**Background**

Contract coaters and makers of vehicle parts still spray trim, panels and housings by hand in solvent-paint booths. They need a floor-standing six-axis painting robot that carries an automatic spray gun, with a pump that feeds it from an open pail. One robot does mixed work for years, and the shop's own fitters look after it. It is a middle-priced machine. The maker builds industrial machinery, buys its castings and sells about 150 robots a year. That volume pays for no dies or moulds, and its lathe cannot take work 400 mm across.

**Goals**

- Carry 5 kg, centred up to 100 mm ahead of an ISO 9409-1-40-4-M6 tool flange.
- Reach at least 1,650 mm horizontally from the turning axis to the wrist's centre, and swing through 270° to serve two stations.
- Tilt the gun 75° each way and turn it 270° each way, to spray into recesses.
- Move the gun at 1.5 m/s anywhere beyond 1 m from the turning axis, and reverse between passes within half a second.
- Repeat a path within 2 mm at the nozzle.
- Supply paint at 1 l/min.
- Let a fitter change any motor without lifting the arm off.

**Constraints**

- The booth is an explosive atmosphere, zone 1. IEC 60079 applies.
- Paint mist settles on everything; protection is to be IP54 or better.
- Power comes from a cabinet outside the booth: 200 V, 5 kW at peak. Clean, dry shop air is at hand at 6 bar.
- The base, without its plugs, fits a floor area of 550 x 550 mm and is bolted down.
- Robot and pump together weigh at most 650 kg.

**Design reasoning**

**Sparks first, then reach**

Zone 1 shapes this robot more than the 5 kg does. Six motors with brakes and resolvers have to run in solvent vapour. Flameproof motors would do it, but they are heavy, and three of them belong far out on the arm. I use ordinary servos and fill the body with clean air above booth pressure. Plinth, column, lower arm and elbow housing become connected rooms. A pressure switch and a flow switch let the cabinet give power only after a purge. The circuit trips at 0.044 bar, so the long arm covers, about 0.2 m², see under 0.9 kN on eighteen M5 screws. Paint stays outside these rooms, and earth wires bond plinth, arm and gun.

For reach I take two links of 1,000 mm. The forearm rises at most 35° from square to the lower arm, which puts the wrist's centre 1,807 mm from the shoulder. The forearm runs 400 mm beside the turning axis, so the horizontal reach is √(1,807² + 400²) = 1,851 mm. Links of 900 mm would reach only about 1,680, with little left for holding the gun square at the edges.

A forked shoulder would keep the load central, but the fork limits the swing and hides the joint. I hang the arm on one side of the column: it passes freely, and its flat covers face the fitter. The price is the side offset and a tilting load on the shoulder's bearings.

**Holding the arm up**

With the lower arm 75° forward and the forearm raised, I allow 98 kg for the arm at 0.43 m, 33 kg for the elbow at 1.0 m, 15 kg for the forearm at 1.4 m, and 9 kg for wrist and payload at 1.9 m. That is 113 kg m, or 1,110 N m. The hollow cycloidal reducer is rated at 1,176 N m, which leaves almost nothing for painting all day. So a compression spring in a can inside the arm pulls a crank of 70 mm throw, fixed to the column. At 75° it gives 76 N/mm x 91 mm = 6.9 kN on a 69 mm lever, or 475 N m, and 635 N m remains. The most, near 60° where the spring helps less, is about 670 N m. A counterweight would do the same, but adds mass and inertia.

The elbow must hold about 165 N m: 15 kg at 0.45 m and 9 kg at 1.1 m. Its motor gives 0.8 x 2.39 x 162 = 310 N m. A lighter spring takes off 78 N m with the forearm square to the arm. It follows the elbow's angle, not gravity, so in some poses it helps less or even works against the motor.

The swivel carries no weight torque, only inertia. About 155 kg at a radius of gyration of 0.95 m makes 140 kg m². The motor could peak at 3 x 0.8 x 4.77 x 159 = 1,820 N m, but in a sideways jam 1 m ahead of the turning axis that would press with 1.8 kN and put about 120 MPa on the forearm's rear weld, past what softened 6061 bears. So its driver stops at 1,200 N m, which leaves about 80 MPa there and still gives 8.6 rad/s². Reversing 1.5 m/s at 1 m takes 3 / 8.6 = 0.35 s.

Axes 1 and 2 share one reducer type: 53:1 behind a 20:60 gear pair, so 112°/s needs 2,970 rpm. The reducers' own bearings carry the links; their moment rating must still be checked against the tilting loads, at the swivel over 1,110 N m from weight alone. Their hollow centres pass the harness through 44 mm bores. At the elbow a motor on the axis would block that way. It sits 159 mm down the arm instead and drives by a toothed belt, and the leads pass a 28 mm bore.

**A light wrist, driven from behind**

Motors at the wrist would be simplest, but three with gearheads weigh 3 x 2.8 = 8.4 kg, more than the payload. I put them in the elbow housing, round the forearm's axis. Their pinions drive three wheels in planes 14 mm apart, on three concentric tubes. The outer tube is the forearm and rolls; the middle one bends the wrist through gears in one cheek of a fork; the inner one turns the flange through the other cheek. Each pinion and wheel share 92 teeth of module 1.5, so all three centres lie 69 mm out.

The payload asks 5 x 9.81 x 0.231 = 11.3 N m of the bend axis, and the driver allows 26 continuous. Roll has 40 and turn 12.

The forearm is 73 mm aluminium tube, welded to turned ends. If the gun jams with the wrist rolled sideways, so that the bend axis cannot yield, and the elbow gives its 930 N m peak, the force at the nozzle is 930 / 1.38 = 670 N. At the rear weld, 1.04 m back, the socketed tube has a section modulus of 15,700 mm³: 45 MPa, against about 110 in softened 6061. The lip that holds the forearm's bearing is 7.7 mm thick, since one of 3.7 mm would reach about 315 MPa in this jam, past the yield of 304 stainless. The thicker lip sees 315 x (3.7 / 7.7)² = 73 MPa, and about 131 when the swivel jams with 1.2 kN.

**Hoses that turn with the gun**

Hoses through the wrist would need a large hollow wrist and would bring paint inside. Mine run outside. A bent rod on the arm's top carries them over the elbow. Between a clamp on the wrist and one on the gun's bracket, four 8 mm hoses and an earth wire hang as one free loop, 850 mm long. The clamps take the pull off the gun's push-in ports. I estimate the tightest bend at 64 mm radius; the first robot must prove it.

**Made 150 times a year**

Patterns for sand casting pay at this volume; dies do not. Plinth, swivel table, column and shoulder drum are grey iron, stiff and low down. Lower arm, elbow housing and their cast covers are A356 aluminium. Draft is 1.5° on most walls, and the lower arm's main faces are machined from two sides. The 400 mm swivel table is too wide for the lathe and is milled from both sides; the 312 mm drum is turned. The flat covers of the purged rooms are laser-cut steel over 1.5 mm nitrile gaskets. Gears are hobbed from 42CrMo4, and the wrist's teeth are induction-hardened. Motors, reducers, gearheads, bearings, bevel gears, valves, gun and pump are bought.

Assembly goes upward: plinth, table with its reducer, column, shoulder drum, then the lower arm and its balancer. The hose rod goes in before the elbow housing, since it needs room to swing. The elbow housing arrives with forearm and wrist built in. Belt, elbow balancer, harness and covers follow, then gun and hoses.

**Check against the brief**

- Payload 5 kg on the ISO flange: met by the drive torques, on my estimated masses.
- Reach: met, 1,851 mm. Swing: met, 300°, with buffers 2° beyond each end.
- Tilt and turn: met by the gearing, ±88° and ±320°. The hose loop at ±320° is to be tested.
- Gun speed: met for sideways passes, 1.95 rad/s x 1 m = 1.95 m/s. Missed for moves straight outward at full reach, where the elbow gives 1.95 rad/s x 0.42 m = 0.82 m/s. Before release its belt drive must be geared for 1.5 / 0.42 = 3.6 rad/s, at an input speed that the reducer bears, and its buffer and the post under it must be worked out afresh, for a blow with (3.6 / 1.95)² = 3.4 times the energy. At the motor's limit of 5,000 rpm that allows 145:1, and 0.8 x 2.39 x 145 = 277 N m still holds the forearm's 165. Reversal: 0.35 s on estimated masses, to be tested.
- Repeating within 2 mm: to be tested. Play in the bend axis's gearhead and spur gears adds up to 6.6 arcmin, or 0.7 mm at the nozzle, before bevels and main axes.
- Paint: the pump is rated at 1.5 l/min; the loss in the long 6 mm bore must be worked out for the thickest paint, with the pump on the shop's 6 bar, and tested.
- Motors: met, no link comes off. But the swivel motor comes out after the shoulder motor, the elbow motor needs its balancer removed, and the three wrist motors come out together on their plate. The shoulder and elbow motors take their brakes with them, and a slack belt cuts the elbow off from its own, so the link concerned must first rest its weight on its buffer, and two jacking studs from the robot's kit must hold the balancer's spring before its eyes leave their pins. They are M8 x 110 with a socket for a key, since the piston can stand 93 mm from the balancer's foot; 17 mm of thread then remain in the foot. The wrist's brakes leave with the plate, so the gun must already hang straight down. A new belt also means drawing the wrist's leads back through the elbow.
- Zone 1 and IP54: to be tested and certified.
- Power: 200 V met. The motors' ratings add up to 5.45 kW, so the controller caps what the six drivers draw together at 5 kW; to be tested.
- Floor area: met, about 466 x 485 mm over screws and sockets. The foot has holes for anchor bolts, whose pull in a jam is yet to be calculated.
- Mass: met, 578 kg with the pump.
- Years of mixed work: not shown. The lives of reducers, wrist gears and balancer springs have to be calculated for a coater's daily duty.
- Price: not costed. Castings and bought parts must be priced to show whether it stays in the middle range.

Weak spots remain. The model still has the slower elbow drive and the buffer that goes with it. Full roll and full bend together would ask 60 x (48.1 + 72.2) = 7,200 rpm of a 5,000 rpm motor, and all three wrist axes at once 5,300 rpm of the turn motor, so the controller slows such moves until no motor passes 5,000. Axes 4 to 6 have no hard stops; either these are added, or the controller must be proved to halt each axis before the hoses tear. A sideways jam less than 0.72 m ahead of the turning axis still overloads the forearm's rear weld, so before release the swivel driver's limit there must be cut to 1,660 N times that distance. The loop also stands well out beside the wrist, and paths near walls must allow for it.

design.py (build123d, millimetres) builds the pieces and their assembly, and ends with product, the parts list, where each made piece names the folder of its shop programs. Its other words: bodies: what moves as one, the first standing still; joins: how the copies of a body hold; joints: a tree, each at 0 in the pose drawn; stops: copies that meet at the end of a range; loops: pins that close a linkage; couples: gears, screws, belts and cables; springs: their two ends; cables: drawn only; order: each copy with the way it comes from, and how far; show: about six seconds of the product at work; stands: false if it is held, hung or bolted down; mounted: what a wall, door or bench holds; beside: lies by the product; yearly: how many are made in a year; spec: the ratings, loads, sizes and flows of such a product; drives: what moves each axis; tools: tool points with their payload; tolerances: datums, sizes and fits that matter, by piece. Part 1 of 6:

FILE: design.py
import functools
import math
from typing import NamedTuple

from build123d import *


# ---- Axes and pose
SHOULDER_HEIGHT = 555
ARM_LENGTH = 1000
FOREARM_LENGTH = 1000
FOREARM_RISE = 70  # roll axis above the elbow axis
FOREARM_SIDE = 400  # roll axis beside the swivel axis
SWIVEL_ANGLE = 42  # from the plinth's front
LEAN = 27  # lower arm, back from upright
DROOP = 45.5  # forearm, down from square to the lower arm
BEND = 8.5  # wrist, up
SWIVEL_RANGE, LEAN_RANGE, DROOP_RANGE = 150, (-75, 70), (-35, 60)
WRIST_RANGE, TURN_RANGE = 88, 320
OVERTRAVEL = 2  # from the end of the working range of axes 1 to 3 to their buffers

# ---- Fits and fasteners
SLIP = 0.05  # off a pilot
LOOSE = 0.3  # off a pilot that is dowelled
GRIP = 0.01  # on a bearing's journal, k5
PRESS = 0.025  # off the bore of a gear, on a bush
DOWEL_PLAY, DOWEL_POSITION = 0.03, 0.035  # on the holes that go over two dowels far apart, and the zone for their axes
EDGE = 0.5  # lead-in
BACKLASH = {2: 0.04, 1.5: 0.02}  # off each tooth, by module
MARK = (3, 1)  # the dimples that stand side by side at each axis's zero
PUSH_IN = 12  # depth of a push-in socket
DRAFT = 1.5
PLATE = 6.35
THIN_PLATE, THICK_PLATE = 4.76, 9.53
GASKET, GASKET_GAP = 1.5, 1.2  # free and squeezed
FOAM, FOAM_GAP = 6, 4  # the same on a face that stays as cast
G14, G38, G12, G34 = 13.157, 16.662, 20.955, 26.441  # pipe threads to ISO 228
PITCH = {3: 0.5, 4: 0.7, 5: 0.8, 6: 1, 8: 1.25, 10: 1.5, 12: 1.75, 16: 2, G14: 1.337, G38: 1.337, G12: 1.814, G34: 1.814}
CLEARANCE = {3: 3.4, 4: 4.5, 5: 5.5, 6: 6.6, 8: 9, 10: 11, 12: 13.5}
COUNTERBORE = {3: 6, 4: 7.5, 5: 9.5, 6: 11, 8: 15, 10: 18, 12: 20}
CAP_HEAD = {3: (5.5, 2.5), 4: (7, 3), 5: (8.5, 4), 6: (10, 5), 8: (13, 6), 10: (16, 8), 12: (18, 10)}  # head, key
BUTTON_HEAD = {4: (7.6, 2.2, 2.5), 5: (9.5, 2.75, 3), 6: (10.5, 3.3, 4)}  # head, height, key
WASHER = {8: (8.4, 16, 1.6), 12: (13, 24, 2.5)}  # ISO 7089

# ---- Plinth
PLINTH_HALF, PLINTH_HEIGHT, PLINTH_EDGE = 230, 215, 12
PLINTH_PAD, PLINTH_FACE, PLINTH_DIAGONAL = 248, 219, 212  # the four pads' width, their machined faces, the walls between them
FOOT_HEIGHT, FOOT_CORNER = 24, 76
ANCHOR_AT, ANCHOR_HOLE = (146, 198), 18  # for M16 floor bolts
WINDOW_WIDTH, WINDOW_TOP = 164, 140
PLINTH_ROOM, WELL, WELL_WALL = 350, 260, 32
PLINTH_WEB, PLINTH_WEB_HOLE = (77, 122), 72
HATCH, HATCH_RECESS, HATCH_DEPTH, HATCH_CIRCLE = 170, 226, 10, 200
PLINTH_COVER, PLINTH_COVER_AT, PLINTH_COVER_SCREWS = (226, 194), 102, (198, 176)
STOP_RACE, STOP_RACE_FLOOR, SWIVEL_STOP_RADIUS, STOP_DOG = 366, 173, 154, (5, 174)  # the dog's half angle and reach
STOP_BUFFER, STOP_SCREW_AT = (40, 48, 30), 36  # across, along the blow, high

# ---- Axis 1 and axis 2 drive; z runs from the motor's face to the reducer's output
MAIN_MODULE, MAIN_PINION_TEETH, CENTRE_GEAR_TEETH, MAIN_REDUCTION = 2, 20, 60, 53
MAIN_OFFSET = MAIN_MODULE * (MAIN_PINION_TEETH + CENTRE_GEAR_TEETH) / 2
MAIN_RATING = (1176, 2940)  # N m: rated, and while speeding up
MAIN_TEETH_AT = (29, 49)
MAIN_PINION_HUB, PINION_WAY = 32, 48
SEAT_FLOOR, SEAT_FACE, MAIN_OUTPUT = 20, 70, 127
MAIN_PILOT, MAIN_FLANGE, MAIN_FLANGE_THICK, MAIN_CIRCLE = 210, 250, 26, 231
MAIN_CARRIER, MAIN_CARRIER_CIRCLE, PILOT_DEPTH = 170, 140, 3
MAIN_SEAL, PIVOT_SEAL, PIVOT_BUSH = (MAIN_CARRIER, 200, 12), (60, 80, 10), (60, 65, 20)
SWIVEL_SEAL, GREASE_WAY = (360, 380, 10), 10
TABLE_TOP, TABLE_PILOT, TABLE_STEP, TABLE_THICK, TABLE_HUB, TABLE_VENT_CIRCLE = 246, 320, 4, 40, 256, 297
TABLE_D, TABLE_RIM = 400, 25
DRUM_AT, DRUM_D, DRUM_LENGTH, DRUM_CIRCLE = 30, (312, 302), 79, 277


class Pivot(NamedTuple):
    """A hollow pivot: the harness runs through it, and a ring nut clamps a balancer's crank on its hexagon."""
    d: float
    bore: float
    length: float
    flange: float
    flange_thick: float
    circle: float
    screw: int
    dowel: int
    dowel_angles: tuple
    flats: float
    throw: float
    thread: float
    nut: tuple  # diameter and height, DIN 981


MAIN_PIVOT, MAIN_PIVOT_AT = Pivot(PIVOT_BUSH[0], 44, 174, 98, 6, 81, 6, 10, (90, 150, 210, 270), 54, 70, 50, (70, 11)), 16
ELBOW_PIVOT = Pivot(40, 28, 141, 70, 9, 55, 6, 6, (90, 270), 35.5, 55, 35, (52, 8))
CABLE_TUBE, CABLE_BUSH = 150, (1.5, 10)  # the length of the tube in axis 1; wall and length of the bush in each mouth
ELBOW_PIVOT_RECESS, PIVOT_DOWEL = 16, 16
CRANK_THICK, CRANK_RIM, CRANK_END, CRANK_HEAD = 18, 14, 20, (14, 125)  # the head that meets the buffers: half angle and reach
FINE_PITCH, NUT_RELIEF = 1.5, 2


class Motor(NamedTuple):
    """A brushless AC servo motor with brake and resolver."""
    side: float
    length: float
    pilot: float
    circle: float
    screw: int
    shaft: float
    shaft_length: float
    key: int


MAIN_MOTOR = SWIVEL_MOTOR = Motor(116, 160, 110, 130, 8, 19, 50, 6)
SHOULDER_MOTOR = MAIN_MOTOR._replace(length=190)  # the same flange and shaft on a longer stack
ELBOW_MOTOR = Motor(80, 129, 70, 90, 5, 19, 35, 6)
WRIST_MOTOR = Motor(60, 135, 50, 70, 4, 14, 30, 0)
MOTOR_FLANGE, MOTOR_BRAKE, MOTOR_CAP, MOTOR_KEY = 10, 32, 30, (6, 6, 25)

# ---- Swivel housing; the origin is where the swivel and shoulder axes cross
COLUMN_D, COLUMN_CROWN = 340, 161
COLUMN_WALL, MOTOR_NICHE, NICHE_WALL = 36, (200, 330), 22
COLUMN_FOOT = TABLE_TOP - TABLE_STEP - SHOULDER_HEIGHT
COLUMN_FLANGE, COLUMN_FLANGE_THICK, COLUMN_COLLAR, COLUMN_CIRCLE = 396, 16, 352, 372
COLUMN_SLOPE = [(-174, -279), (-144, -266), (-92, -115), (-DRUM_AT, -25)]  # y, z of the side that makes way for the arm
DRUM_RECESS, DRUM_WINDOW = 320, 200
SERVICE_WINDOW, SERVICE_AT = (134, 216), -126
SERVICE_ARC, SERVICE_HEIGHT, SERVICE_SHEET, SERVICE_SCREWS = 64, 252, 3.04, (56, 234)  # its cover; degrees and height
BOX_PAD, BOX_PAD_AT = (90, 64), (22, -168, -222)
VENT_ANGLE, VENT_AT = 46, -260
BOX, BOX_AT, BOX_WALL, BOX_ROOF = (138, 120, 142), (22, -265, -317), 6, 10
BOX_BRACKET_WIDTH, BOX_BRACKET_REACH, BOX_BRACKET_LEG = 104, 128, 84

# ---- Lower arm; x runs from the shoulder to the elbow, y to the rear, z outward from the swivel axis
ARM_FOOT, ARM_TOP = 158, 108
ARM_REAR_WAIST, ARM_FRONT_WAIST, ARM_WAIST_RADIUS = (500, 115), (210, -102), 500
ARM_RIM, ARM_PARTING, ARM_FACE, ARM_EDGE = 112, 176, 285, 14
ARM_WEB, ARM_WALL, ARM_LIP, TRAY_WALL = (154, 176), 20, 8, 15
ARM_SKIRT, ARM_FOOT_HOLE, SCREW_LAND, TRAY_START = 264, 62, (165, 2), 185
BUSH_BOSS = (90, 189)  # diameter and top; its shoulder and the grease seal shut the pivot bush in
ARM_COVER_INSET, ARM_COVER_END, ARM_COVER_SEAM, COVER_LAND = 17, 711, (160, -57), 9
DOME_AT, DOME_RING, DOME_FLANGE, DOME_RADIUS, DOME_HEIGHT, DOME_SHEET = (335, 10), 118, 114, 98, 64, 2.28
DOME_CIRCLE, DOME_HOLE = 217, 130
HOOD_START, HOOD_STEP, HOOD_FRONT, HOOD_CROWN, HOOD_EDGE, HOOD_WALL, HOOD_FLANGE = 168, 748, -52, 36, 20, 5, 6
WEB_WINDOW, WEB_WINDOW_AT = (70, 84), (705, -30)  # for the harness
COCK_AT, COCK_BOSS, HOOD_LUG, HOOD_LUG_AT = (220, 76), (34, 22), (18, 26, 22), 752  # the boss's width, and how far it stands out
STOP_RADIUS, STOP_LEDGE, STOP_ABUTMENT = 106, 182, 36
STAY_ROD, STAY_BEND, STAY_THREAD, STAY_ANGLE, STAY_AT = 15.875, 30, (16, 28), -55, 184
STAY_TOP = [(1420, -18), (1482, 52), (1455, 125)]
HOSE_CLAMP, HOSE_EYE, HOSE_CLAMP_EYE_AT = (56, 66, 36), 22, 24

# ---- Elbow drive
ELBOW_REDUCTION, ELBOW_SEAT, ELBOW_REDUCER_LENGTH = 81, 172, 38
ELBOW_PILOT, ELBOW_FLANGE, ELBOW_FLANGE_THICK, ELBOW_CIRCLE = 136, 170, 20, 154
ELBOW_CARRIER, ELBOW_CARRIER_CIRCLE, ELBOW_INPUT = 106, 88, 50
ELBOW_SLEEVE, ELBOW_SEAL, ELBOW_RATING = (120, 130, 30), (130, 160, 12), (400, 1000)
ELBOW_STOP_RADIUS, ELBOW_STOP_ANGLE, ELBOW_BUFFER, STOP_EAR, STOP_POST = 131, 44, (28, 42, 30), (20, 139, 250), (38, 38)  # the ears' thickness, reach and top
BELT_PITCH, BELT_WIDTH, BELT_TEETH, PULLEY_TEETH, BELT_CENTRES = 5, 15, 100, (24, 48), 158.85  # HTD 5M
PULLEY_AT, PULLEY_WIDTH = 114, 20
MOTOR_PLATE, MOTOR_PLATE_AT, MOTOR_PLATE_SCREWS, MOTOR_WINDOW = (104, 140, 7.94), 145, (42, 118), (100, 88)
BELT_SLACK, BELT_PULL, TENSIONER, TENSIONER_THROW, TENSIONER_ANGLE = 8, 2, 34, 6, 120  # the plate's travel each way, and the eccentric that pushes it

# ---- Balancers
CAN_D, CAN_BORE, CAN_LENGTH, CAN_THREAD, CAN_SPIGOT, CAN_END = 76.2, 69, 396, 72, 14, 10
ROD_D, ROD_THREAD, ROD_STUD, PISTON = 17.462, 16, 22, (68.6, 18)
ROD_END_REACH, ROD_END_WIDTH, ROD_END_EYE, ROD_END_BALL = 64, 21, 38, 28.6
SHOULDER_ANCHOR, ELBOW_ANCHOR, ANCHOR_BOSS = (640, 0), (328, 15), 40
SHOULDER_ROD, ELBOW_ROD = 432, 492
PIN_SHANK, PIN_PRESS, PIN_JOURNAL, PIN_BLEND, PIN_LENGTH, ANCHOR_DEPTH = 22, 0.04, ROD_THREAD - 2 * GRIP, 2, 27, 32
PIN_CIRCLIP = (15.2, 20.5, 1)  # DIN 471 for a 16 mm shaft
SPRING_D = 66
SHOULDER_SPRING, ELBOW_SPRING = (12, 17, 373), (9, 21, 400)  # wire, active coils, free length

# ---- Air manifold
MANIFOLD, MANIFOLD_AT, VALVE_PITCH, VALVE, TRIGGER_VALVE = (76, 132, 22), (246, 10, 151), 26, (50, 22, 62), 48
AIR_TUBE, UNIONS_AT, UNION_PITCH = 8, (298, 133), 24  # 8 x 6 tube; x and z on the arm's rear flank
FLOW_REGULATOR, FLOW_REGULATOR_AT, ARM_EARTH_AT = (40, 50), (450, 215), (570, 190)

# ---- Elbow housing and forearm; z runs along the roll axis, x toward the lower arm, y up
ELBOW_BACK, ELBOW_NOSE, ELBOW_FLAT = -112, 222, 110
ELBOW_ROWS = [(142, ELBOW_BACK), (148, -45), (145, 25), (127, 100), (101, 165), (75, ELBOW_NOSE)]  # radius, z
ELBOW_COVER_DEPTH, ELBOW_BOSS = 92, 150
ELBOW_WALL, ELBOW_FLAT_WALL, ELBOW_MOUTH, ELBOW_COVER_CIRCLE = 12, 14, 238, 256
HUB_BORE, HUB_CORE, HUB_END_WALL = 36, 84, 36
BULKHEAD, BULKHEAD_THICK, WRIST_PLATE, WRIST_PLATE_FLAT = 112, 20, (204, 12), 80
WRIST_MODULE, WRIST_TEETH, WRIST_FACE = 1.5, 92, 12  # the teeth of a pinion and its wheel together
WRIST_OFFSET = WRIST_MODULE * WRIST_TEETH / 2


class WristDrive(NamedTuple):
    """Where a pinion stands round the roll axis, the plane of its teeth, their number, and its gearhead's ratio."""
    angle: float
    plane: float
    teeth: int
    gearhead: int

    @property
    def stage(self):
        return (WRIST_TEETH - self.teeth) / self.teeth


ROLL_DRIVE, BEND_DRIVE, TURN_DRIVE = WristDrive(180, 144, 22, 16), WristDrive(60, 130, 27, 20), WristDrive(300, 116, 32, 12)  # each pinion passes the wheels behind its own
WRIST_DRIVES = {"roll": ROLL_DRIVE, "bend": BEND_DRIVE, "turn": TURN_DRIVE}
PINION_HUB, PINION_START, PINION_BEARING, PINION_BEARING_AT, PINION_BOSS, GEAR_WAY = 28, 106, (25, 37, 7), 160, (50, 18), 54
GEARHEAD_LENGTH, GEARHEAD_PILOT, GEARHEAD_CIRCLE, GEARHEAD_SHAFT, GEARHEAD_KEY = 70, 40, 52, (14, 35), (5, 5, 25)
ROLL_BEARING, ROLL_SLEEVE, ROLL_SEAL = (70, 100, 13), (80, 90, 17), (90, 110, 12)
RING_D, RING_THICK, RING_CIRCLE = 146, 20, 128
RING_LIP, RING_RELIEF = 99, (101, 0.3)  # the lip clamps the roll bearing's outer ring; the face round it stays clear of the housing
FOREARM_D, FOREARM_BORE, FOREARM_TUBE, FOREARM_SOCKET, FOREARM_SPIGOT = 73.025, 63.5, (345, 815), 64, 40
ROOT_ROWS = [(97, 245), (97, 252, 30), (FOREARM_D, 315, 200), (FOREARM_D, FOREARM_TUBE[0])]  # diameter, z, blend
BEND_TUBE, TURN_TUBE = (34.925, 30.325), (20.637, 11.112)  # stock
CROSS_PIN, MITRE_SPACER, TUBE_OVERHANG = (3, 24), (20.1, 24, 2), 7  # two pins keep wheel, mitre and spacer on the turn tube; its length beyond these
STUB_BORE, STUB_COLLAR, STUB_SPIGOT, STUB_RELIEF = 21, 12, (30.1, 20), (29.6, 1.1)
TUBE_BEARING, TUBE_BUSH, BUSH_FLANGE = (30, 42, 7), (20, 23, 15), (29, 1.5)
LOW_KEY, LOW_KEY_DEPTH, FLAT = (5, 3, 14), 1.8, 1.5  # DIN 6885-3
BEND_HUB, BEND_HUB_NOSE = 37, (34, 1)  # the bend wheel's hub, and its nose that meets the bearing's inner ring
WAVE_SPRING, STUB_CIRCLIP, CIRCLIP_RECESS = (37, 41.6, 2), (28.6, 35, 1.5), (44, 4)  # the spring as fitted; DIN 471 for a 30 mm shaft

# ---- Wrist; the origin is its centre
CHEEK_TEETH, CHEEK_FACE = 60, 9
CROSS_AXIS = WRIST_MODULE * CHEEK_TEETH
FORK_GAP, CHEEK_RADIUS, CHEEK_THICK, CHEEK_COVER, CHEEK_EDGE = 62, 58, 20, 10, 8
CHEEK_WALL, CHEEK_POCKET, CHEEK_SCREW_AT, CHEEK_BOLT_AT, CHEEK_DOWEL_AT = 9, 96, 37, (48, 37), (59, 42.5)
WRIST_ROWS = [(FOREARM_D, FOREARM_TUBE[1] - FOREARM_LENGTH), (102, -160, 50), (114, -118, 120), (114, -38)]  # diameter, z, blend
BEVEL_ROOM, BEVEL_NOOK, WRIST_CAP, SHIM = 78, (41, 56), (52, 7), 0.5
MITRE_TEETH, BEVEL_TEETH, BEVEL_FACE, BEVEL_BACK, BEVEL_PINION_BACK = 26, (32, 48), 7, 27.5, 44
INNER_BEARING, SMALL_BEARING, TRUNNION_BEARING = (20, 42, 12), (20, 32, 7), (50, 65, 7)
HEAD_RADIUS, HEAD_NOSE, HEAD_NECK, HEAD_LENGTH = 37, 72, 62, 88
BEND_WHEEL_CIRCLE, BEND_WHEEL_PILOT = 34, 16
NOSE_D, NOSE_LENGTH, NOSE_SLEEVE, NOSE_CIRCLE = 66, 30, 44, 56.5
FLANGE_D, FLANGE_THICK, FLANGE_CIRCLE, FLANGE_RECESS = 50, 12, 40, (25, 4)  # ISO 9409-1-40-4-M6
PIVOT_CAP = 40
SNAP_RING, SNAP_GROOVE = (19.2, 22.7, 1.2), 1.3  # for a 20 mm shaft
ADAPTER, ADAPTER_CIRCLE = (64, 26), 50
GUN_BRACKET, GUN_TUBE_DROP = (62, 12), 56
LOOP_ARM, LOOP_ARM_HEAD, LOOP_ARM_AT = 16, (20, 48), (99, 8)  # the bracket's arm for the hose loop: its width, and its head's size and middle
LOOP_TILT, LOOP_RAMP_AT, LOOP_RECESS = 30, (100, 7), (0.4, 1)  # the head's ramp leads the loop backward, away from the spray; its x and z; play and depth of the clamp's seat
LOOP_CLAMP, LOOP_CLAMP_CORNER, LOOP_CLAMP_SCREWS = (16, 42, 29), 3.5, 30  # along the hoses, across and high
GUN_STUB, GUN_INLET, GUN_PORTS = 30, 13, (23, 38, 53)  # the stub that the gun is held by, its paint inlet, and z of its air inlets
GUN_BODY = [(36, 0), (36, 14), (30, 16), (30, 48), (40, 54), (48, 70)]  # diameter, z
GUN_BARREL = [(48, 70), (57, 80), (57, 106), (46, 150), (40, 160), (40, 172), (45, 175), (45, 200), (34, 208), (9, 208), (6, 213)]

# ---- Measuring board
BOARD, BOARD_SCREWS, STANDOFF = (150, 90, 1.6), (140, 80), 12
BOARD_PLUGS = [(x, y) for y in (-33, 33) for x in (-50, -24, 2)]
BOARD_LINK = (44, 33)
HOLDER_AT, HOLDER_RIVETS = (19, -12.5), [(12.3, -17.6), (25.8, 4.7), (39.3, -17.6)]  # the holder of its 9 V block

# ---- Paint pump on its stand; the origin is on the floor, under the stand's upright
STAND_AT, STAND_ANGLE, STAND_TUBE, STAND_WALL, STAND_BEND = (-505, -382), 1.5, 15.875, 1.6, 40
STAND_LEG, STAND_BASE, STAND_TOP, STAND_HEIGHT, STAND_KNEE = 555, 320, 112, 440, 7.3
STAND_FOOT, STAND_BAR, STAND_BAR_AT = (32, 46), 12.7, 130
SHELF, SHELF_SHEET, SHELF_AT, SHELF_BUMPERS = (132, 205, 60), THIN_PLATE, (-42, 12), (108, 48)
PUMP_AT, PUMP_D, PUMP_LENGTH, PUMP_HEIGHT, PUMP_FEET, PUMP_PORTS = (0, -133), 140, 110, 73, (44, 50), -40
REGULATOR_AT, GAUGE_RISE, INLET_DROP = (-114, 166), 112, 90
SUCTION_AT, SUCTION_TUBE, RETURN_TUBE, RETURN_AT, STRAINER = (-756, -1085), (15.875, 1.2, 400), (9.525, 1, 280), (18, 70), (94, 52)
TUBE_CLIP_AT, CLIP_SHEET, HOSE_FERRULE = 332, 3.04, (25, 14)

# ---- Hoses and harness
HARNESS_AT, HARNESS_RUN = 258, [(130, 103), (610, 62)]  # in the lower arm
CABLE_BEND = 3.2  # radius, in diameters
POWER_LEADS = (9, 9, 7, 6, 6, 6)  # screened, thin-walled ETFE: 4 x 1.5, 4 x 0.75 and 4 x 0.5 mm2, each with a brake pair
CABLE_TIE, TIE_AT, TIE_SHARES = (34, 36.6, 4.8), HARNESS_AT + 2, (0.15, 0.9)
GUIDE_HEIGHT, ARM_GUIDES, WRIST_CLAMP_AT, WRIST_CLAMP_STUD = 50, [(170, 215), (650, 165), (960, 165)], -158, 11
GUN_BUNDLE = 19.6  # over the gun's four hoses, which lie round its earth wire
DELIVERY_HOSE = [(-610, -400, 585), (-500, -350, 510), (-436, -346, 400), (-354, -340, 90), (-325, -270, 5), (-290, 40, 5), (-190, 480, 5), (90, 620, 5), (210, 420, 60), (60, 300, 330)]  # slack behind the plinth
STAY_RISE, STAY_FALL = (1440, 170, 150), [(1340, -26, 146), (1120, -96, 156), (1030, -190, 90)]  # the gun's hoses, up to the clamp and down again
FOREARM_BOW = (430, -30, -720)  # their slack for the elbow and the roll
WRIST_LOOP = [(148, 10, -50), (400, 50, -140), (450, 68, -20)]  # their slack for the bend and the turn, which winds it round the wrist either way
PAINT_TAIL, EARTH_TAIL = [(50, -12, 170), (40, -34, 120)], [(62, -8, 192), (42, -22, 180), (32, -34, 134)]  # from the gun's hose clamp round to the bracket's back
AIR_LOOP = [(160, -215, 246), (234, -183, 310), (227, -101, 402), (220, -50, 535), (197, -36, 625), (150, -34, 678)]
SUCTION_RISE, SUCTION_HOSE = 100, [(-782, -1025, 608), (-775, -940, 522), (-742, -850, 462), (-677, -700, 398)]
RETURN_RISE, RETURN_HOSE = 190, [(-762, -1030, 595), (-738, -850, 485), (-728, -690, 440)]


# ======================================================================== Features that many pieces share
ON_BASE = (Align.CENTER, Align.CENTER, Align.MIN)


class Holes(NamedTuple):
    """A pattern of holes that go into a face, against its normal."""
    face: Plane
    spots: list
    d: float
    depth: float
    kind: str = "drill"  # drill, ream or tap
    through: bool = True
    sink: tuple = ()  # counterbore: diameter, depth


def tapped(face, spots, size, depth, through=False):
    return Holes(face, spots, size, depth, "tap", through)


def bolted(face, spots, size, depth, sink=0):
    return Holes(face, spots, CLEARANCE[size], depth, sink=(COUNTERBORE[size], sink) if sink else ())


def reamed(face, spots, d, depth, through=False):
    return Holes(face, spots, d, depth, "ream", through)


def marked(face, spot=(0, 0)):
    return Holes(face, [spot], *MARK, through=False)


def above(z):
    return Plane.XY.offset(z)


def below(z):
    """An underside. Its y runs against the piece's."""
    return Plane((0, 0, z), x_dir=(1, 0, 0), z_dir=(0, 0, -1))


def flipped(spots):
    return [(x, -y) for x, y in spots]


def from_behind(holes):
    """The same through holes, from their other end."""
    face = holes.face.offset(-holes.depth)
    return holes._replace(face=Plane(face.origin, x_dir=face.x_dir, z_dir=-face.z_dir), spots=flipped(holes.spots))


def polar(radius, angle, centre=(0, 0)):
    return centre[0] + radius * math.cos(math.radians(angle)), centre[1] + radius * math.sin(math.radians(angle))


def side_hole(radius, angle, z, centre=(0, 0)):
    """The face in which a radial hole starts."""
    return Plane((*polar(radius, angle, centre), z), x_dir=(0, 0, 1), z_dir=polar(1, angle))


def grease_port(face, wall):
    """A pipe thread for a nipple or a plug, and the way on through the wall."""
    return tapped(face, [(0, 0)], G14, 10), Holes(face, [(0, 0)], GREASE_WAY, wall, through=False)


def buffer_place(radius, angle, z, side):
    """Its origin is in the struck face, which is radial, and its y runs the way of the blow."""
    return Plane((*polar(radius, angle), z), x_dir=polar(side, angle), z_dir=(0, 0, 1))


def bolt_circle(d, count, start=0, centre=(0, 0)):
    return [polar(d / 2, start + 360 * k / count, centre) for k in range(count)]


def corners(width, height, centre=(0, 0)):
    return [(centre[0] + i * width / 2, centre[1] + j * height / 2) for i, j in ((1, 1), (-1, 1), (-1, -1), (1, -1))]


def pilot_drill(holes):
    """Diameter and full depth of the drill that opens these holes."""
    if holes.kind == "tap":
        core = holes.d - PITCH[holes.d]
        return round(core + 0.001, 1) if core < 13 else round(core * 2) / 2, holes.depth + 3 * PITCH[holes.d]
    return (round(holes.d - (0.2 if holes.d < 13 else 0.5), 1), holes.depth + 1) if holes.kind == "ream" else (holes.d, holes.depth)


def broken(outside, inside=(), edge=EDGE):
    """The half section (radius, z) of a turned piece, from its steps (diameter, z), with its square edges chamfered."""
    inside = inside or [(0, outside[0][1]), (0, outside[-1][1])]
    loop = [Vector(d / 2, z) for d, z, *_ in [*outside, *inside[::-1]]]
    points = []
    for before, here, after in zip(loop[-1:] + loop, loop, loop[1:] + loop[:1]):
        a, b = here - before, after - here
        if edge and here.X and a.normalized().cross(b.normalized()).Z > 0.9:
            size = min(edge, 0.45 * a.length, 0.45 * b.length)
            points += [here - a.normalized() * size, here + b.normalized() * size]
        else:
            points.append(here)
    return [(p.X, p.Y) for p in points]


def steps(start, *runs):
    """A stepped outline that begins at z = start; each run is a diameter and the z at which it ends."""
    ends = [start, *(z for _, z in runs)]
    return [(d, z) for (d, _), pair in zip(runs, zip(ends, ends[1:])) for z in pair]


def half_section(outside, inside=(), edge=EDGE):
    with BuildSketch(Plane.XZ) as section:
        Polygon(*broken(outside, inside, edge), align=None)
        for d, z, blend in (row for row in outside if len(row) == 3):
            fillet(section.vertices().sort_by_distance((d / 2, z))[0], blend)
    return section.sketch


def drill(*patterns):
    """Cuts hole patterns into the part that is being built."""
    for holes in patterns:
        d, depth = pilot_drill(holes)
        outline = steps(-holes.depth, *([(holes.d, -holes.sink[1]), (holes.sink[0], 0)] if holes.sink else [(holes.d, 0)]))
        if not holes.through:
            outline = [(0, -depth - 0.3 * d), *(steps(-depth, (d, -holes.depth)) if holes.kind != "drill" else []), *outline]
        with BuildPart() as tool:
            with BuildSketch(Plane.XZ):
                Polygon(*([(0, -holes.depth)] if holes.through else []), *((d / 2, z) for d, z in outline), (0, 0), align=None)
            revolve(axis=Axis.Z)
        with Locations(holes.face), Locations(*holes.spots):
            add(tool.part, mode=Mode.SUBTRACT)


def bore(face, d, depth, centre=(0, 0), lead=EDGE):
    """Cuts a flat-bottomed seat, with its lead-in, into the part that is being built."""
    with Locations(face), Locations((*centre, -depth)):
        Cylinder(d / 2, depth, align=ON_BASE, mode=Mode.SUBTRACT)
        if lead:
            with Locations((0, 0, depth - lead)):
                Cone(d / 2, d / 2 + lead, lead, align=ON_BASE, mode=Mode.SUBTRACT)


def disc(d, centre=(0, 0)):
    with BuildSketch() as outline, Locations(centre):
        Circle(d / 2)
    return outline.sketch


def oblong(width, height, radius, centre=(0, 0)):
    with BuildSketch() as outline, Locations(centre):
        RectangleRounded(width, height, radius)
    return outline.sketch


def drafted(outline, start, end, edge=0, plane=Plane.XY, angle=DRAFT):
    """A cast boss or pocket: it narrows from start to end, and its far edge is rounded."""
    with BuildPart() as boss:
        extrude(outline.moved(Pos(0, 0, start)), end - start, dir=(0, 0, 1))
        walls = boss.faces() - boss.faces().filter_by(Axis.Z)
        draft(walls, above(start) if end > start else below(start), angle)
        if edge:
            fillet(boss.faces().sort_by(Axis.Z)[-(end > start)].edges(), edge)
    return boss.part.moved(plane.location)


def half_tooth(module, teeth, radius):
    """Half the angle that an involute tooth of 20 degrees spans at this radius."""
    pitch = module * teeth / 2
    involute = lambda r: math.tan(angle := math.acos(min(1, pitch * math.cos(math.radians(20)) / r))) - angle
    return math.degrees((math.pi * module / 2 - BACKLASH[module]) / (2 * pitch) + involute(pitch) - involute(radius))


@functools.cache
def spur_outline(module, teeth):
    """One of the teeth lies on +x."""
    pitch = module * teeth / 2
    root, tip = pitch - 1.25 * module, pitch + module
    low = max(pitch * math.cos(math.radians(20)), root)
    on_flank = lambda r, side, turn=0: polar(r, turn + side * half_tooth(module, teeth, r))
    with BuildLine() as tooth:
        for side in (-1, 1):
            ThreePointArc(*(on_flank(r, side) for r in (low, (low + tip) / 2, tip)))
            if low > root:
                Line(on_flank(root, side), on_flank(low, side))
        ThreePointArc(on_flank(tip, -1), (tip, 0), on_flank(tip, 1))
        ThreePointArc(on_flank(root, 1), polar(root, 180 / teeth), on_flank(root, -1, 360 / teeth))
    with BuildSketch() as outline:
        make_face([edge.rotate(Axis.Z, 360 * k / teeth) for k in range(teeth) for edge in tooth.edges()])
    return outline.sketch


def keyway_top(shaft, key):
    """From the axis to the floor of a hub's keyway, DIN 6885."""
    return shaft / 2 + {5: 2.3, 6: 2.8}[key]


def cut_keyway(width, top, length):
    Box(top, width, 2 * length, align=(Align.MIN, Align.CENTER, Align.CENTER), mode=Mode.SUBTRACT)


def cut_key_seat(key, middle):
    (width, _, length), (floor, _, z) = key, middle
    with BuildPart() as seat:
        with BuildSketch(Plane.YZ.offset(floor)), Locations((0, z)):
            SlotOverall(length, width, rotation=90)
        extrude(amount=width)
    add(seat.part, mode=Mode.SUBTRACT)


# ======================================================================== Skins
def tangent_point(radius, centre, point, side):
    away = Vector(point) - Vector(centre)
    return polar(radius, math.degrees(math.atan2(away.Y, away.X) + side * math.acos(radius / away.length)), centre)


@functools.cache
def arm_outline(inset=0):
    """The lower arm from the side: a round foot, a waist and a round top."""
    top = (ARM_LENGTH, 0)
    rear = [tangent_point(ARM_FOOT, (0, 0), ARM_REAR_WAIST, 1), ARM_REAR_WAIST, tangent_point(ARM_TOP, top, ARM_REAR_WAIST, -1)]
    front = [tangent_point(ARM_TOP, top, ARM_FRONT_WAIST, 1), ARM_FRONT_WAIST, tangent_point(ARM_FOOT, (0, 0), ARM_FRONT_WAIST, -1)]
    with BuildSketch() as outline:
        with BuildLine():
            FilletPolyline(*rear, radius=ARM_WAIST_RADIUS)
            ThreePointArc(rear[-1], (ARM_LENGTH + ARM_TOP, 0), front[0])
            FilletPolyline(*front, radius=ARM_WAIST_RADIUS)
            ThreePointArc(front[-1], (-ARM_FOOT, 0), rear[0])
        make_face()
        if inset:
            offset(amount=-inset)
    return outline.sketch


def sharp_corners(sketch):
    """The vertices at which an outline kinks."""
    edges = sketch.face().outer_wire().order_edges()
    kinks = [b @ 0 for a, b in zip(edges, edges[1:] + edges[:1]) if abs((a % 1).dot(b % 0)) < 0.999]
    return [v for v in sketch.vertices() if any((Vector(v) - p).length < 0.01 for p in kinks)]


@functools.cache
def tray_outline(inset, start, radius, narrow=None):
    """The arm's open inner side, from start upward; narrow: the corner at which the hood steps in."""
    with BuildSketch() as outline:
        add(arm_outline(inset))
        split(bisect_by=Plane.YZ.offset(start))
        if narrow:
            with Locations(narrow):
                Rectangle(ARM_LENGTH, ARM_TOP, align=(Align.MIN, Align.MAX), mode=Mode.SUBTRACT)
                Rectangle(ARM_TOP, ARM_TOP, rotation=-50, align=(Align.MIN, Align.MAX), mode=Mode.SUBTRACT)
        fillet(sharp_corners(outline.sketch_local), radius)
    return outline.sketch


@functools.cache
def cover_outline(inset=0):
    """What the two covers on the arm's outer face span together."""
    with BuildSketch() as outline:
        add(arm_outline(ARM_COVER_INSET + inset))
        split(bisect_by=Plane.YZ.offset(ARM_COVER_END - inset), keep=Keep.BOTTOM)
        fillet(sharp_corners(outline.sketch_local), 10)
    return outline.sketch


@functools.cache
def plinth_skin():
    with BuildSketch() as foot:
        Rectangle(2 * PLINTH_HALF, 2 * PLINTH_HALF)
        chamfer(foot.vertices(), FOOT_CORNER)
    with BuildSketch() as walls:
        RectangleRounded(PLINTH_PAD, 2 * PLINTH_HALF, 19)
        RectangleRounded(2 * PLINTH_HALF, PLINTH_PAD, 19)
        Circle(PLINTH_DIAGONAL)
        fillet(sharp_corners(walls.sketch_local), 10)
    with BuildPart() as skin:
        add(drafted(walls.sketch, 0, PLINTH_HEIGHT, PLINTH_EDGE))
        add(drafted(foot.sketch, 0, FOOT_HEIGHT))
    return skin.part


@functools.cache
def column_body(wall=0):
    """The domed column, with one side sloped away and sunk for the shoulder drum. With wall: the room in it."""
    radius, foot = COLUMN_D / 2 - wall, COLUMN_FOOT - wall
    slope = [(y + wall, z - wall / 2) for y, z in COLUMN_SLOPE]
    with BuildPart() as body:
        with BuildSketch(Plane.XZ):
            with BuildLine():
                Polyline((0, COLUMN_CROWN - wall), (0, foot), (radius, foot), (radius, 0))
                Bezier((radius, 0), (radius, COLUMN_CROWN - wall), (0, COLUMN_CROWN - wall), weights=[1, math.sqrt(0.5), 1])  # a quarter ellipse
            make_face()
        revolve(axis=Axis.Z)
        with BuildSketch(Plane.YZ):
            with BuildLine():
                ThreePointArc(*slope[1:])
                Polyline(slope[-1], (slope[-1][0], COLUMN_D), (slope[0][0], COLUMN_D), slope[0], slope[1])
            make_face()
        extrude(amount=COLUMN_D, both=True, mode=Mode.SUBTRACT)
        with Locations(Plane.XZ.offset(DRUM_AT - wall)):
            Cone(DRUM_RECESS / 2 + wall, DRUM_RECESS / 2 + wall + 5, 140, align=ON_BASE, mode=Mode.SUBTRACT)
    return body.part


@functools.cache
def column_skin():
    top = COLUMN_FOOT + COLUMN_FLANGE_THICK
    with BuildPart() as skin:
        add(column_body())
        revolve(half_section([*steps(COLUMN_FOOT, (COLUMN_FLANGE, top), (COLUMN_COLLAR, top + 6)), (COLUMN_D, top + 13)], edge=0), Axis.Z)
        add(drafted(oblong(*BOX_PAD, 12, BOX_PAD_AT[::2]), 110, -BOX_PAD_AT[1], plane=Plane.XZ))
    return skin.part


@functools.cache
def arm_skin():
    with BuildPart() as skin:
        add(drafted(arm_outline(), ARM_PARTING, ARM_FACE, ARM_EDGE))
        add(drafted(arm_outline(), ARM_PARTING, ARM_RIM))
    return skin.part


@functools.cache
def hood_body(wall=0):
    """The raised part of the arm's hood. With wall: the room in it."""
    outline = tray_outline(TRAY_WALL + 1 + wall, TRAY_START - 1 + wall, HOOD_EDGE + 8 - wall, (HOOD_STEP + 25 - wall / 2, HOOD_FRONT + wall))
    return drafted(outline, ARM_RIM - GASKET_GAP + wall, HOOD_CROWN + wall, HOOD_EDGE - wall, angle=2)


@functools.cache
def hood_skin():
    with BuildPart() as skin:
        add(drafted(tray_outline(2, HOOD_START, 20), ARM_RIM - GASKET_GAP, ARM_RIM - GASKET_GAP - HOOD_FLANGE))
        add(hood_body())
        add(drafted(oblong(COCK_BOSS[0], 2 * COCK_BOSS[1], 3, *flank(TRAY_WALL, -1, COCK_AT[0])), HOOD_SEAT, COCK_AT[1] - COCK_BOSS[0] / 2, 1))
        add(drafted(oblong(*HOOD_LUG[:2], 4, *flank(TRAY_WALL + 1, -1, HOOD_LUG_AT)), HOOD_SEAT, HOOD_SEAT - HOOD_LUG[2], 2))
    return skin.part


def cut_flat(x):
    """Takes the side that faces the lower arm off the part that is being built."""
    split(bisect_by=Plane.YZ.offset(x), keep=Keep.BOTTOM)


@functools.cache
def elbow_body(wall=0):
    """The egg of the elbow housing, with the boss round the elbow axis. With wall: the room in it."""
    rows = [(r - wall * (1.15 if z > 60 else 1), z) for r, z in ELBOW_ROWS]
    flat = ELBOW_FLAT - ELBOW_FLAT_WALL * bool(wall)
    with BuildPart() as body:
        with BuildSketch(Plane.XZ):
            with BuildLine():
                Spline(*rows)
                Polyline(rows[-1], (0, ELBOW_NOSE), (0, ELBOW_BACK), rows[0])
            make_face()
        revolve(axis=Axis.Z)
        cut_flat(flat)
        add(drafted(disc(ELBOW_BOSS - 2 * wall, (-FOREARM_RISE, 0)), 0, flat, 6, Plane.YZ))
    return body.part


@functools.cache
def elbow_cover_body(wall=0):
    """The egg's rear end; z runs backward from the joint."""
    radius, depth = ELBOW_ROWS[0][0] - wall, ELBOW_COVER_DEPTH - wall
    with BuildPart() as body:
        with BuildSketch(Plane.XZ):
            with BuildLine():
                Bezier((radius, 0), (radius - 4, 0.6 * depth), (0.58 * radius, depth), (0, depth))
                Polyline((0, depth), (0, 0), (radius, 0))
            make_face()
        revolve(axis=Axis.Z)
        split(bisect_by=Plane.YZ.offset(ELBOW_FLAT - wall).rotated((0, -2, 0)), keep=Keep.BOTTOM)
    return body.part


# ======================================================================== Plinth
CARRIER_FLOOR, STOP_RACE_TOP = PLINTH_WEB[1] - PILOT_DEPTH, PLINTH_HEIGHT - SWIVEL_SEAL[2]
PLINTH_SEATS = [(SWIVEL_SEAL[1], PLINTH_HEIGHT, STOP_RACE_TOP), (MAIN_CARRIER, PLINTH_WEB[1], CARRIER_FLOOR), (PIVOT_SEAL[1], CARRIER_FLOOR, CARRIER_FLOOR - PIVOT_SEAL[2])]  # diameter, mouth, floor
SWIVEL_ENDS = [side * (SWIVEL_RANGE + OVERTRAVEL) for side in (-1, 1)]
SWIVEL_STOPS = [buffer_place(SWIVEL_STOP_RADIUS, end + side * STOP_DOG[0] - 90, STOP_RACE_FLOOR, side) for end, side in zip(SWIVEL_ENDS, (-1, 1))]
BUFFER_HOLE = bolted(above(STOP_BUFFER[2]), [(0, STOP_SCREW_AT)], 8, STOP_BUFFER[2], sink=12)
PADS = [Plane((*polar(PLINTH_FACE, a), PLINTH_COVER_AT), x_dir=polar(1, a + 90), z_dir=polar(1, a)) for a in (270, 180, 0, 90)]  # front, left, right, rear
PAD_WINDOW = (WINDOW_WIDTH, WINDOW_TOP - FOOT_HEIGHT, 12, (0, (WINDOW_TOP + FOOT_HEIGHT) / 2 - PLINTH_COVER_AT))
PAD_SPOTS = [(i * PLINTH_COVER_SCREWS[0] / 2, j * PLINTH_COVER_SCREWS[1] / 2) for i in (-1, 0, 1) for j in (-1, 0, 1) if i or j]
PAD_THREADS = [tapped(pad, PAD_SPOTS, 6, 11) for pad in PADS]
ANCHOR_HOLES = Holes(below(0), corners(2 * ANCHOR_AT[0], 2 * ANCHOR_AT[1]) + corners(2 * ANCHOR_AT[1], 2 * ANCHOR_AT[0]), ANCHOR_HOLE, FOOT_HEIGHT)
CARRIER_SPOTS = bolt_circle(MAIN_CARRIER_CIRCLE, 10)
PLINTH_CARRIER_HOLES = bolted(below(PLINTH_WEB[0]), CARRIER_SPOTS, 12, PLINTH_WEB[1] - PLINTH_WEB[0], sink=1)
PLINTH_STOP_THREADS = [tapped(stop, BUFFER_HOLE.spots, 8, 14) for stop in SWIVEL_STOPS]
PLINTH_EARTH_THREAD = tapped(side_hole(WELL / 2 + WELL_WALL, 90, 112), [(0, 0)], 5, 10)
PLINTH_BOND_THREAD = tapped(above(FOOT_HEIGHT), [(-sum(ANCHOR_AT) / 2, sum(ANCHOR_AT) / 2)], 5, 11)
PLINTH_MARK = marked(above(PLINTH_HEIGHT), (0, TABLE_D / 2 + 5))
HATCH_THREADS = tapped(below(HATCH_DEPTH), bolt_circle(HATCH_CIRCLE, 6), 5, 8)
PAD_COVER_HOLES = bolted(above(THICK_PLATE), PAD_SPOTS, 6, THICK_PLATE)
HATCH_LID_HOLES = bolted(above(THIN_PLATE), HATCH_THREADS.spots, 5, THIN_PLATE)
STANDOFF_THREADS = tapped(above(THICK_PLATE), corners(*BOARD_SCREWS, PAD_WINDOW[3]), 3, THICK_PLATE, True)
BOARD_HOLES = Holes(above(BOARD[2]), corners(*BOARD_SCREWS), 3.2, BOARD[2])
HOLDER_HOLES = Holes(above(BOARD[2]), [(HOLDER_AT[0] + x, HOLDER_AT[1] + y) for x, y in HOLDER_RIVETS], 2.3, BOARD[2])


class Shell(NamedTuple):
    """A box receptacle to MIL-DTL-5015, and its place on the connector plate."""
    spot: tuple
    cutout: float
    thread: float
    flange: float
    screws: float
    screw: int


SHELLS = POWER_SHELL, SIGNAL_SHELL = Shell((-52, -40), 42, 44.4, 50.8, 39.7, 4), Shell((8, -40), 30, 31.8, 38.1, 29.4, 3)  # sizes 28 and 20
SOCKET_THREADS = [tapped(above(THICK_PLATE), corners(shell.screws, shell.screws, shell.spot), shell.screw, THICK_PLATE, True) for shell in SHELLS]
EARTH_THREAD = tapped(above(THICK_PLATE), [(-19, -68)], 5, THICK_PLATE, True)
PURGE_PORT = tapped(above(THICK_PLATE), [(62, -42)], G12, THICK_PLATE, True)
SUPPLY_PORTS = tapped(above(THICK_PLATE), [(64, 16), (-52, 16)], G14, THICK_PLATE, True)  # gun air, pressure switch


@functools.cache
def plinth_room():
    with BuildPart() as room:
        for pad in PADS[:2]:
            extrude(pad.offset(PLINTH_HALF - PLINTH_FACE) * oblong(*PAD_WINDOW), -2 * PLINTH_HALF)
        revolve(half_section(steps(FOOT_HEIGHT, (PLINTH_ROOM, WINDOW_TOP)), edge=6), Axis.Z)
        revolve(half_section(steps(PLINTH_WEB[0], (WELL + 2 * WELL_WALL, PLINTH_HEIGHT)), edge=12), Axis.Z, mode=Mode.SUBTRACT)
        Cylinder(HATCH / 2, FOOT_HEIGHT, align=ON_BASE)
        Cylinder(PLINTH_WEB_HOLE / 2, PLINTH_WEB[1], align=ON_BASE)
    return room.part


def plinth_well():
    """The reducer's room, and above it the race of the table's stop dog, less the abutment of its two buffers."""
    with BuildSketch() as abutment:
        Polygon(*(tuple(stop.from_local_coords((x, STOP_BUFFER[1])))[:2] for stop, ends in zip(SWIVEL_STOPS, ((20, -32), (32, -20))) for x in ends), align=None)
    with BuildPart() as well:
        add(drafted(disc(STOP_RACE), PLINTH_HEIGHT, STOP_RACE_FLOOR, 1))
        add(drafted(abutment.sketch, STOP_RACE_FLOOR, STOP_RACE_FLOOR + STOP_BUFFER[2]), mode=Mode.SUBTRACT)
        add(drafted(disc(WELL + 5), PLINTH_HEIGHT, PLINTH_WEB[1], 10))
    return well.part


def make_plinth():
    with BuildPart() as plinth:
        add(plinth_skin())
        add([plinth_room(), plinth_well()], mode=Mode.SUBTRACT)
        for pad in PADS:
            split(bisect_by=pad, keep=Keep.BOTTOM)
        for d, mouth, floor in PLINTH_SEATS:
            bore(above(mouth), d, mouth - floor)
        drill(ANCHOR_HOLES, PLINTH_CARRIER_HOLES, HATCH_THREADS, *PAD_THREADS, *PLINTH_STOP_THREADS, PLINTH_EARTH_THREAD, PLINTH_BOND_THREAD, PLINTH_MARK)
        bore(below(0), HATCH_RECESS, HATCH_DEPTH)
    return plinth.part


def flat_piece(outline, thickness, *holes, windows=()):
    with BuildPart() as plate:
        with BuildSketch():
            add(outline)
            for window in windows:
                add(window, mode=Mode.SUBTRACT)
        extrude(amount=thickness, dir=(0, 0, 1))
        drill(*holes)
    return plate.part


def gasket(outline, window, screws):
    return flat_piece(outline, GASKET, Holes(above(GASKET), screws.spots, screws.d, GASKET), windows=[window])


def make_plinth_cover():
    return flat_piece(oblong(*PLINTH_COVER, 6), THICK_PLATE, PAD_COVER_HOLES)


def make_board_cover():
    return flat_piece(oblong(*PLINTH_COVER, 6), THICK_PLATE, PAD_COVER_HOLES, STANDOFF_THREADS)


def make_connector_plate():
    return flat_piece(oblong(*PLINTH_COVER, 6), THICK_PLATE, PAD_COVER_HOLES, *SOCKET_THREADS, EARTH_THREAD, PURGE_PORT, SUPPLY_PORTS, windows=[disc(shell.cutout, shell.spot) for shell in SHELLS])


def make_plinth_gasket():
    return gasket(oblong(PLINTH_COVER[0] - 2, PLINTH_COVER[1] - 2, 5), oblong(*PAD_WINDOW), PAD_COVER_HOLES)


def make_hatch_lid():
    return flat_piece(disc(HATCH_RECESS - 4), THIN_PLATE, HATCH_LID_HOLES)


def make_hatch_gasket():
    return gasket(disc(HATCH_RECESS - 4), disc(HATCH), HATCH_LID_HOLES)


def make_measuring_board():
    return flat_piece(oblong(*BOARD[:2], 3), BOARD[2], BOARD_HOLES, HOLDER_HOLES)


# ======================================================================== Drives of axes 1 and 2
def motor_spots(motor, centre=(0, 0)):
    return bolt_circle(motor.circle, 4, 45, centre)


def pivot_holes(pivot):
    return bolted(above(pivot.flange_thick), bolt_circle(pivot.circle, 6), pivot.screw, pivot.flange_thick)


def pivot_dowel_holes(pivot):
    return reamed(above(pivot.flange_thick), [polar(pivot.circle / 2, angle) for angle in pivot.dowel_angles], pivot.dowel, pivot.flange_thick, True)


MOTOR_CENTRE = (MAIN_OFFSET, 0)
SEAT_BORES = [(MAIN_PIVOT.bore, MAIN_PIVOT_AT), (MAIN_PIVOT.flange, SEAT_FLOOR), (MAIN_PILOT, SEAT_FACE)]
SEAT_MOTOR_THREADS = tapped(below(0), motor_spots(MAIN_MOTOR, MOTOR_CENTRE), MAIN_MOTOR.screw, 12)
SEAT_PIVOT_THREADS = tapped(above(MAIN_PIVOT_AT), pivot_holes(MAIN_PIVOT).spots, MAIN_PIVOT.screw, MAIN_PIVOT_AT, True)
SEAT_PIVOT_DOWELS = reamed(above(MAIN_PIVOT_AT), pivot_dowel_holes(MAIN_PIVOT).spots, MAIN_PIVOT.dowel - GRIP, PIVOT_DOWEL - MAIN_PIVOT.flange_thick)  # N7
SEAT_REDUCER_THREADS = tapped(above(SEAT_FACE), bolt_circle(MAIN_CIRCLE, 12, 15), 10, 22)
TABLE_STEPS = [(TABLE_PILOT - LOOSE, TABLE_STEP), (TABLE_D, TABLE_STEP + TABLE_RIM), (SWIVEL_SEAL[0], TABLE_THICK)]
TABLE_VENTS = Holes(below(0), bolt_circle(TABLE_VENT_CIRCLE, 6), 9, TABLE_THICK)
TABLE_GREASE = [grease_port(side_hole(TABLE_D / 2, angle, SEAT_FLOOR - 1), (TABLE_D - MAIN_PILOT) / 2 + 1) for angle in (315, 225)]  # in by the pinion, out
TABLE_MARK = marked(side_hole(TABLE_D / 2, 270, TABLE_RIM))
TABLE_COLUMN_THREADS = tapped(below(TABLE_STEP), bolt_circle(COLUMN_CIRCLE, 12), 8, 16)
TABLE_DOWEL = reamed(below(TABLE_STEP), [polar(COLUMN_CIRCLE / 2, 15)], 10, 14)
DRUM_SECTION = half_section([(DRUM_D[0], 0), (DRUM_D[1], DRUM_LENGTH)], steps(0, *SEAT_BORES, (MAIN_FLANGE + 3, DRUM_LENGTH)))
DRUM_HOLES = bolted(above(DRUM_LENGTH), bolt_circle(DRUM_CIRCLE, 10)[1:], 10, DRUM_LENGTH, sink=39)

DRUM_DOWELS = reamed(below(0), bolt_circle(DRUM_CIRCLE, 2, 90), 10 + DOWEL_PLAY, 14)


def drum_side(angle, z, d=G14):
    return side_hole((DRUM_D[0] + (DRUM_D[1] - DRUM_D[0]) * (z - d / 2) / DRUM_LENGTH) / 2, angle, z)


DRUM_GREASE = [grease_port(drum_side(angle, SEAT_FLOOR + 10), (DRUM_D[0] - MAIN_PILOT) / 2) for angle in (270, 198)]  # in at the rear, out at the top
DRUM_MARK = marked(drum_side(270, DRUM_LENGTH - 5, 0))
MOTOR_COLLAR = 5
MAIN_PINION_SCREW = tapped(side_hole(MAIN_PINION_HUB / 2, 90, 19), [(0, 0)], 5, MAIN_PINION_HUB / 2 - 8, True)


def cut_drive_seat():
    """What the swivel table and the shoulder drum share: the motor's seat, and threads for motor, pivot and reducer."""
    bore(below(0), MAIN_MOTOR.pilot, PILOT_DEPTH + 1, MOTOR_CENTRE)
    bore(below(0), PINION_WAY, SEAT_FLOOR, MOTOR_CENTRE, lead=0)
    drill(SEAT_MOTOR_THREADS, SEAT_PIVOT_THREADS, SEAT_PIVOT_DOWELS, SEAT_REDUCER_THREADS)


def table_hub(stock=0):
    """The table's hub, with the dog that meets the buffers of axis 1."""
    half, reach = STOP_DOG
    with BuildSketch() as dog:
        Polygon(*(polar(radius, 90 + side * half) for radius, side in ((MAIN_CIRCLE / 2, -1), (reach, -1), (reach, 1), (MAIN_CIRCLE / 2, 1))), align=None)
    with BuildPart() as hub:
        add(drafted(disc(TABLE_HUB), TABLE_THICK, SEAT_FACE + stock))
        add(drafted(dog.sketch, TABLE_THICK, SEAT_FACE - 2))
    return hub.part


def make_swivel_table():
    with BuildPart() as table:
        revolve(half_section(steps(0, *TABLE_STEPS)), Axis.Z)
        add(table_hub())
        for (d, mouth), floor in zip(SEAT_BORES, (0, MAIN_PIVOT_AT, SEAT_FLOOR)):
            bore(above(mouth), d, mouth - floor)
        bore(below(0), MAIN_PIVOT.bore, MAIN_PIVOT_AT)
        cut_drive_seat()
        drill(TABLE_VENTS, TABLE_COLUMN_THREADS, TABLE_DOWEL, *TABLE_GREASE[0], *TABLE_GREASE[1], TABLE_MARK)
    return table.part


def make_shoulder_drum():
    with BuildPart() as drum:
        revolve(DRUM_SECTION, Axis.Z)
        cut_drive_seat()
        drill(DRUM_HOLES, DRUM_DOWELS, *DRUM_GREASE[0], *DRUM_GREASE[1], DRUM_MARK)
    return drum.part


class Gear(NamedTuple):
    """A hobbed spur gear: its teeth, where they lie on the axis, and its turned blank."""
    module: float
    teeth: int
    start: float
    end: float
    blank: Sketch


def spur(module, teeth, start, end, before=(), after=(), inside=()):
    return Gear(module, teeth, start, end, half_section([*before, *steps(start, (module * (teeth + 2), end), *after)], inside))


def add_gear(gear):
    revolve(gear.blank, Axis.Z)
    with BuildSketch(above(gear.start)) as gaps:
        Circle(gear.module * gear.teeth)
        add(spur_outline(gear.module, gear.teeth), mode=Mode.SUBTRACT)
    extrude(gaps.sketch, gear.end - gear.start, mode=Mode.SUBTRACT)


MAIN_PINION = spur(MAIN_MODULE, MAIN_PINION_TEETH, MAIN_TEETH_AT[0] - 1, MAIN_MOTOR.shaft_length, steps(MOTOR_COLLAR, (MAIN_PINION_HUB, MAIN_TEETH_AT[0] - 1)),
                   inside=steps(MOTOR_COLLAR, (MAIN_MOTOR.shaft, MAIN_MOTOR.shaft_length)))


def make_main_pinion():
    with BuildPart() as pinion:
        add_gear(MAIN_PINION)
        cut_keyway(MAIN_MOTOR.key, keyway_top(MAIN_MOTOR.shaft, MAIN_MOTOR.key), MAIN_PINION.end)
        drill(MAIN_PINION_SCREW)
    return pinion.part


def crank_top(pivot):
    return pivot.length - pivot.nut[1] - 1


def pivot_section(pivot):
    return half_section(steps(0, (pivot.flange - LOOSE, pivot.flange_thick), (pivot.d, crank_top(pivot) - NUT_RELIEF), (pivot.thread, pivot.length)), steps(0, (pivot.bore, pivot.length)))


def nut_relief(pivot):
    return pivot.thread - 2, NUT_RELIEF


def hexagon(flats):
    with BuildSketch() as outline:
        RegularPolygon(flats / 2, 6, major_radius=False)
    return outline.sketch


def hollow_pivot(pivot):
    with BuildPart() as tube:
        revolve(pivot_section(pivot), Axis.Z)
        cut_relief(nut_relief(pivot), crank_top(pivot) - NUT_RELIEF)
        with BuildSketch(above(crank_top(pivot))):
            Circle(pivot.d)
            add(hexagon(pivot.flats - SLIP), mode=Mode.SUBTRACT)
        extrude(amount=-CRANK_THICK, mode=Mode.SUBTRACT)
        drill(pivot_holes(pivot), pivot_dowel_holes(pivot))
    return tube.part


CABLE_TUBE_SECTION = half_section(steps(0, (MAIN_PIVOT.flange - LOOSE, MAIN_PIVOT.flange_thick), (MAIN_PIVOT.d, CABLE_TUBE)), steps(0, (MAIN_PIVOT.bore, CABLE_TUBE)))


def make_cable_tube():
    with BuildPart() as tube:
        revolve(CABLE_TUBE_SECTION, Axis.Z)
        drill(pivot_holes(MAIN_PIVOT), pivot_dowel_holes(MAIN_PIVOT))
    return tube.part


def make_main_pivot():
    return hollow_pivot(MAIN_PIVOT)


def make_elbow_pivot():
    return hollow_pivot(ELBOW_PIVOT)


def lever_outline(hub, end, length):
    """Two circles of these radii, length apart along x, and the lines that touch both."""
    angle = math.degrees(math.acos((hub - end) / length))
    with BuildSketch() as outline:
        with BuildLine():
            CenterArc((0, 0), hub, angle, 360 - 2 * angle)
            CenterArc((length, 0), end, -angle, 2 * angle)
            for side in (angle, -angle):
                Line(polar(hub, side), polar(end, side, (length, 0)))
        make_face()
    return outline.sketch


def shoulder_crank_outline():
    """Beyond its pin the crank widens to a head, whose radial flanks meet the shoulder's buffers."""
    hub, (half, reach) = MAIN_PIVOT.d / 2 + CRANK_RIM, CRANK_HEAD
    waist = polar(MAIN_PIVOT.throw + PIN_SHANK / 2, half)
    side = [tangent_point(hub, (0, 0), waist, 1), waist, polar(reach, half)]
    with BuildSketch() as outline:
        with BuildLine():
            Polyline(*side, *flipped(side)[::-1])
            ThreePointArc(flipped(side)[0], (-hub, 0), side[0])
        make_face()
        fillet(outline.vertices().group_by(Axis.X)[-2], 12)
        fillet(outline.vertices().group_by(Axis.X)[-1], 2)
    return outline.sketch


def elbow_crank_outline():
    return lever_outline(ELBOW_PIVOT.d / 2 + CRANK_RIM, CRANK_END, ELBOW_PIVOT.throw)


def crank_pin_hole(pivot):
    return reamed(above(CRANK_THICK), [(pivot.throw, 0)], PIN_SHANK, CRANK_THICK, True)


def crank(pivot, outline):
    return flat_piece(outline, CRANK_THICK, crank_pin_hole(pivot), windows=[hexagon(pivot.flats)])


def make_shoulder_crank():
    return crank(MAIN_PIVOT, shoulder_crank_outline())


def make_elbow_crank():
    return crank(ELBOW_PIVOT, elbow_crank_outline())


# ======================================================================== Swivel housing and air box
DRUM_FACE, BOX_PAD_FACE = Plane.XZ.offset(DRUM_AT), Plane(BOX_PAD_AT, x_dir=(1, 0, 0), z_dir=(0, -1, 0))
SERVICE_FACE = Plane((0, COLUMN_D / 2, SERVICE_AT), x_dir=(-1, 0, 0), z_dir=(0, 1, 0))
SERVICE_SPOTS = [(i * SERVICE_SCREWS[0] / 6, j * SERVICE_SCREWS[1] / 6) for i in (-3, -1, 1, 3) for j in (-3, -1, 1, 3) if 3 in (abs(i), abs(j))]  # degrees, height
SERVICE_COVER_RADIUS, SERVICE_GASKET_RADIUS = COLUMN_D / 2 + FOAM_GAP, (COLUMN_D + FOAM_GAP - FOAM) / 2
SERVICE_WINDOW_ARC = 2 * math.degrees(math.asin(SERVICE_WINDOW[0] / COLUMN_D))
COLUMN_FOOT_HOLES = bolted(below(COLUMN_FOOT), TABLE_COLUMN_THREADS.spots, 8, COLUMN_FLANGE_THICK)
COLUMN_FOOT_DOWEL = reamed(below(COLUMN_FOOT), [polar(COLUMN_CIRCLE / 2, -105)], 10, COLUMN_FLANGE_THICK, True)
COLUMN_DRUM_THREADS = tapped(DRUM_FACE, bolt_circle(DRUM_CIRCLE, 10, -90)[1:], 10, 21)
COLUMN_DRUM_DOWELS = reamed(DRUM_FACE, bolt_circle(DRUM_CIRCLE, 2), 10, 14)
SERVICE_THREADS = [tapped(side_hole(COLUMN_D / 2, 90 + angle, SERVICE_AT + z), [(0, 0)], 6, 11) for angle, z in SERVICE_SPOTS]
BOX_PAD_THREADS = tapped(BOX_PAD_FACE, bolt_circle(60, 2), 8, 16)
AIR_WAY = 14
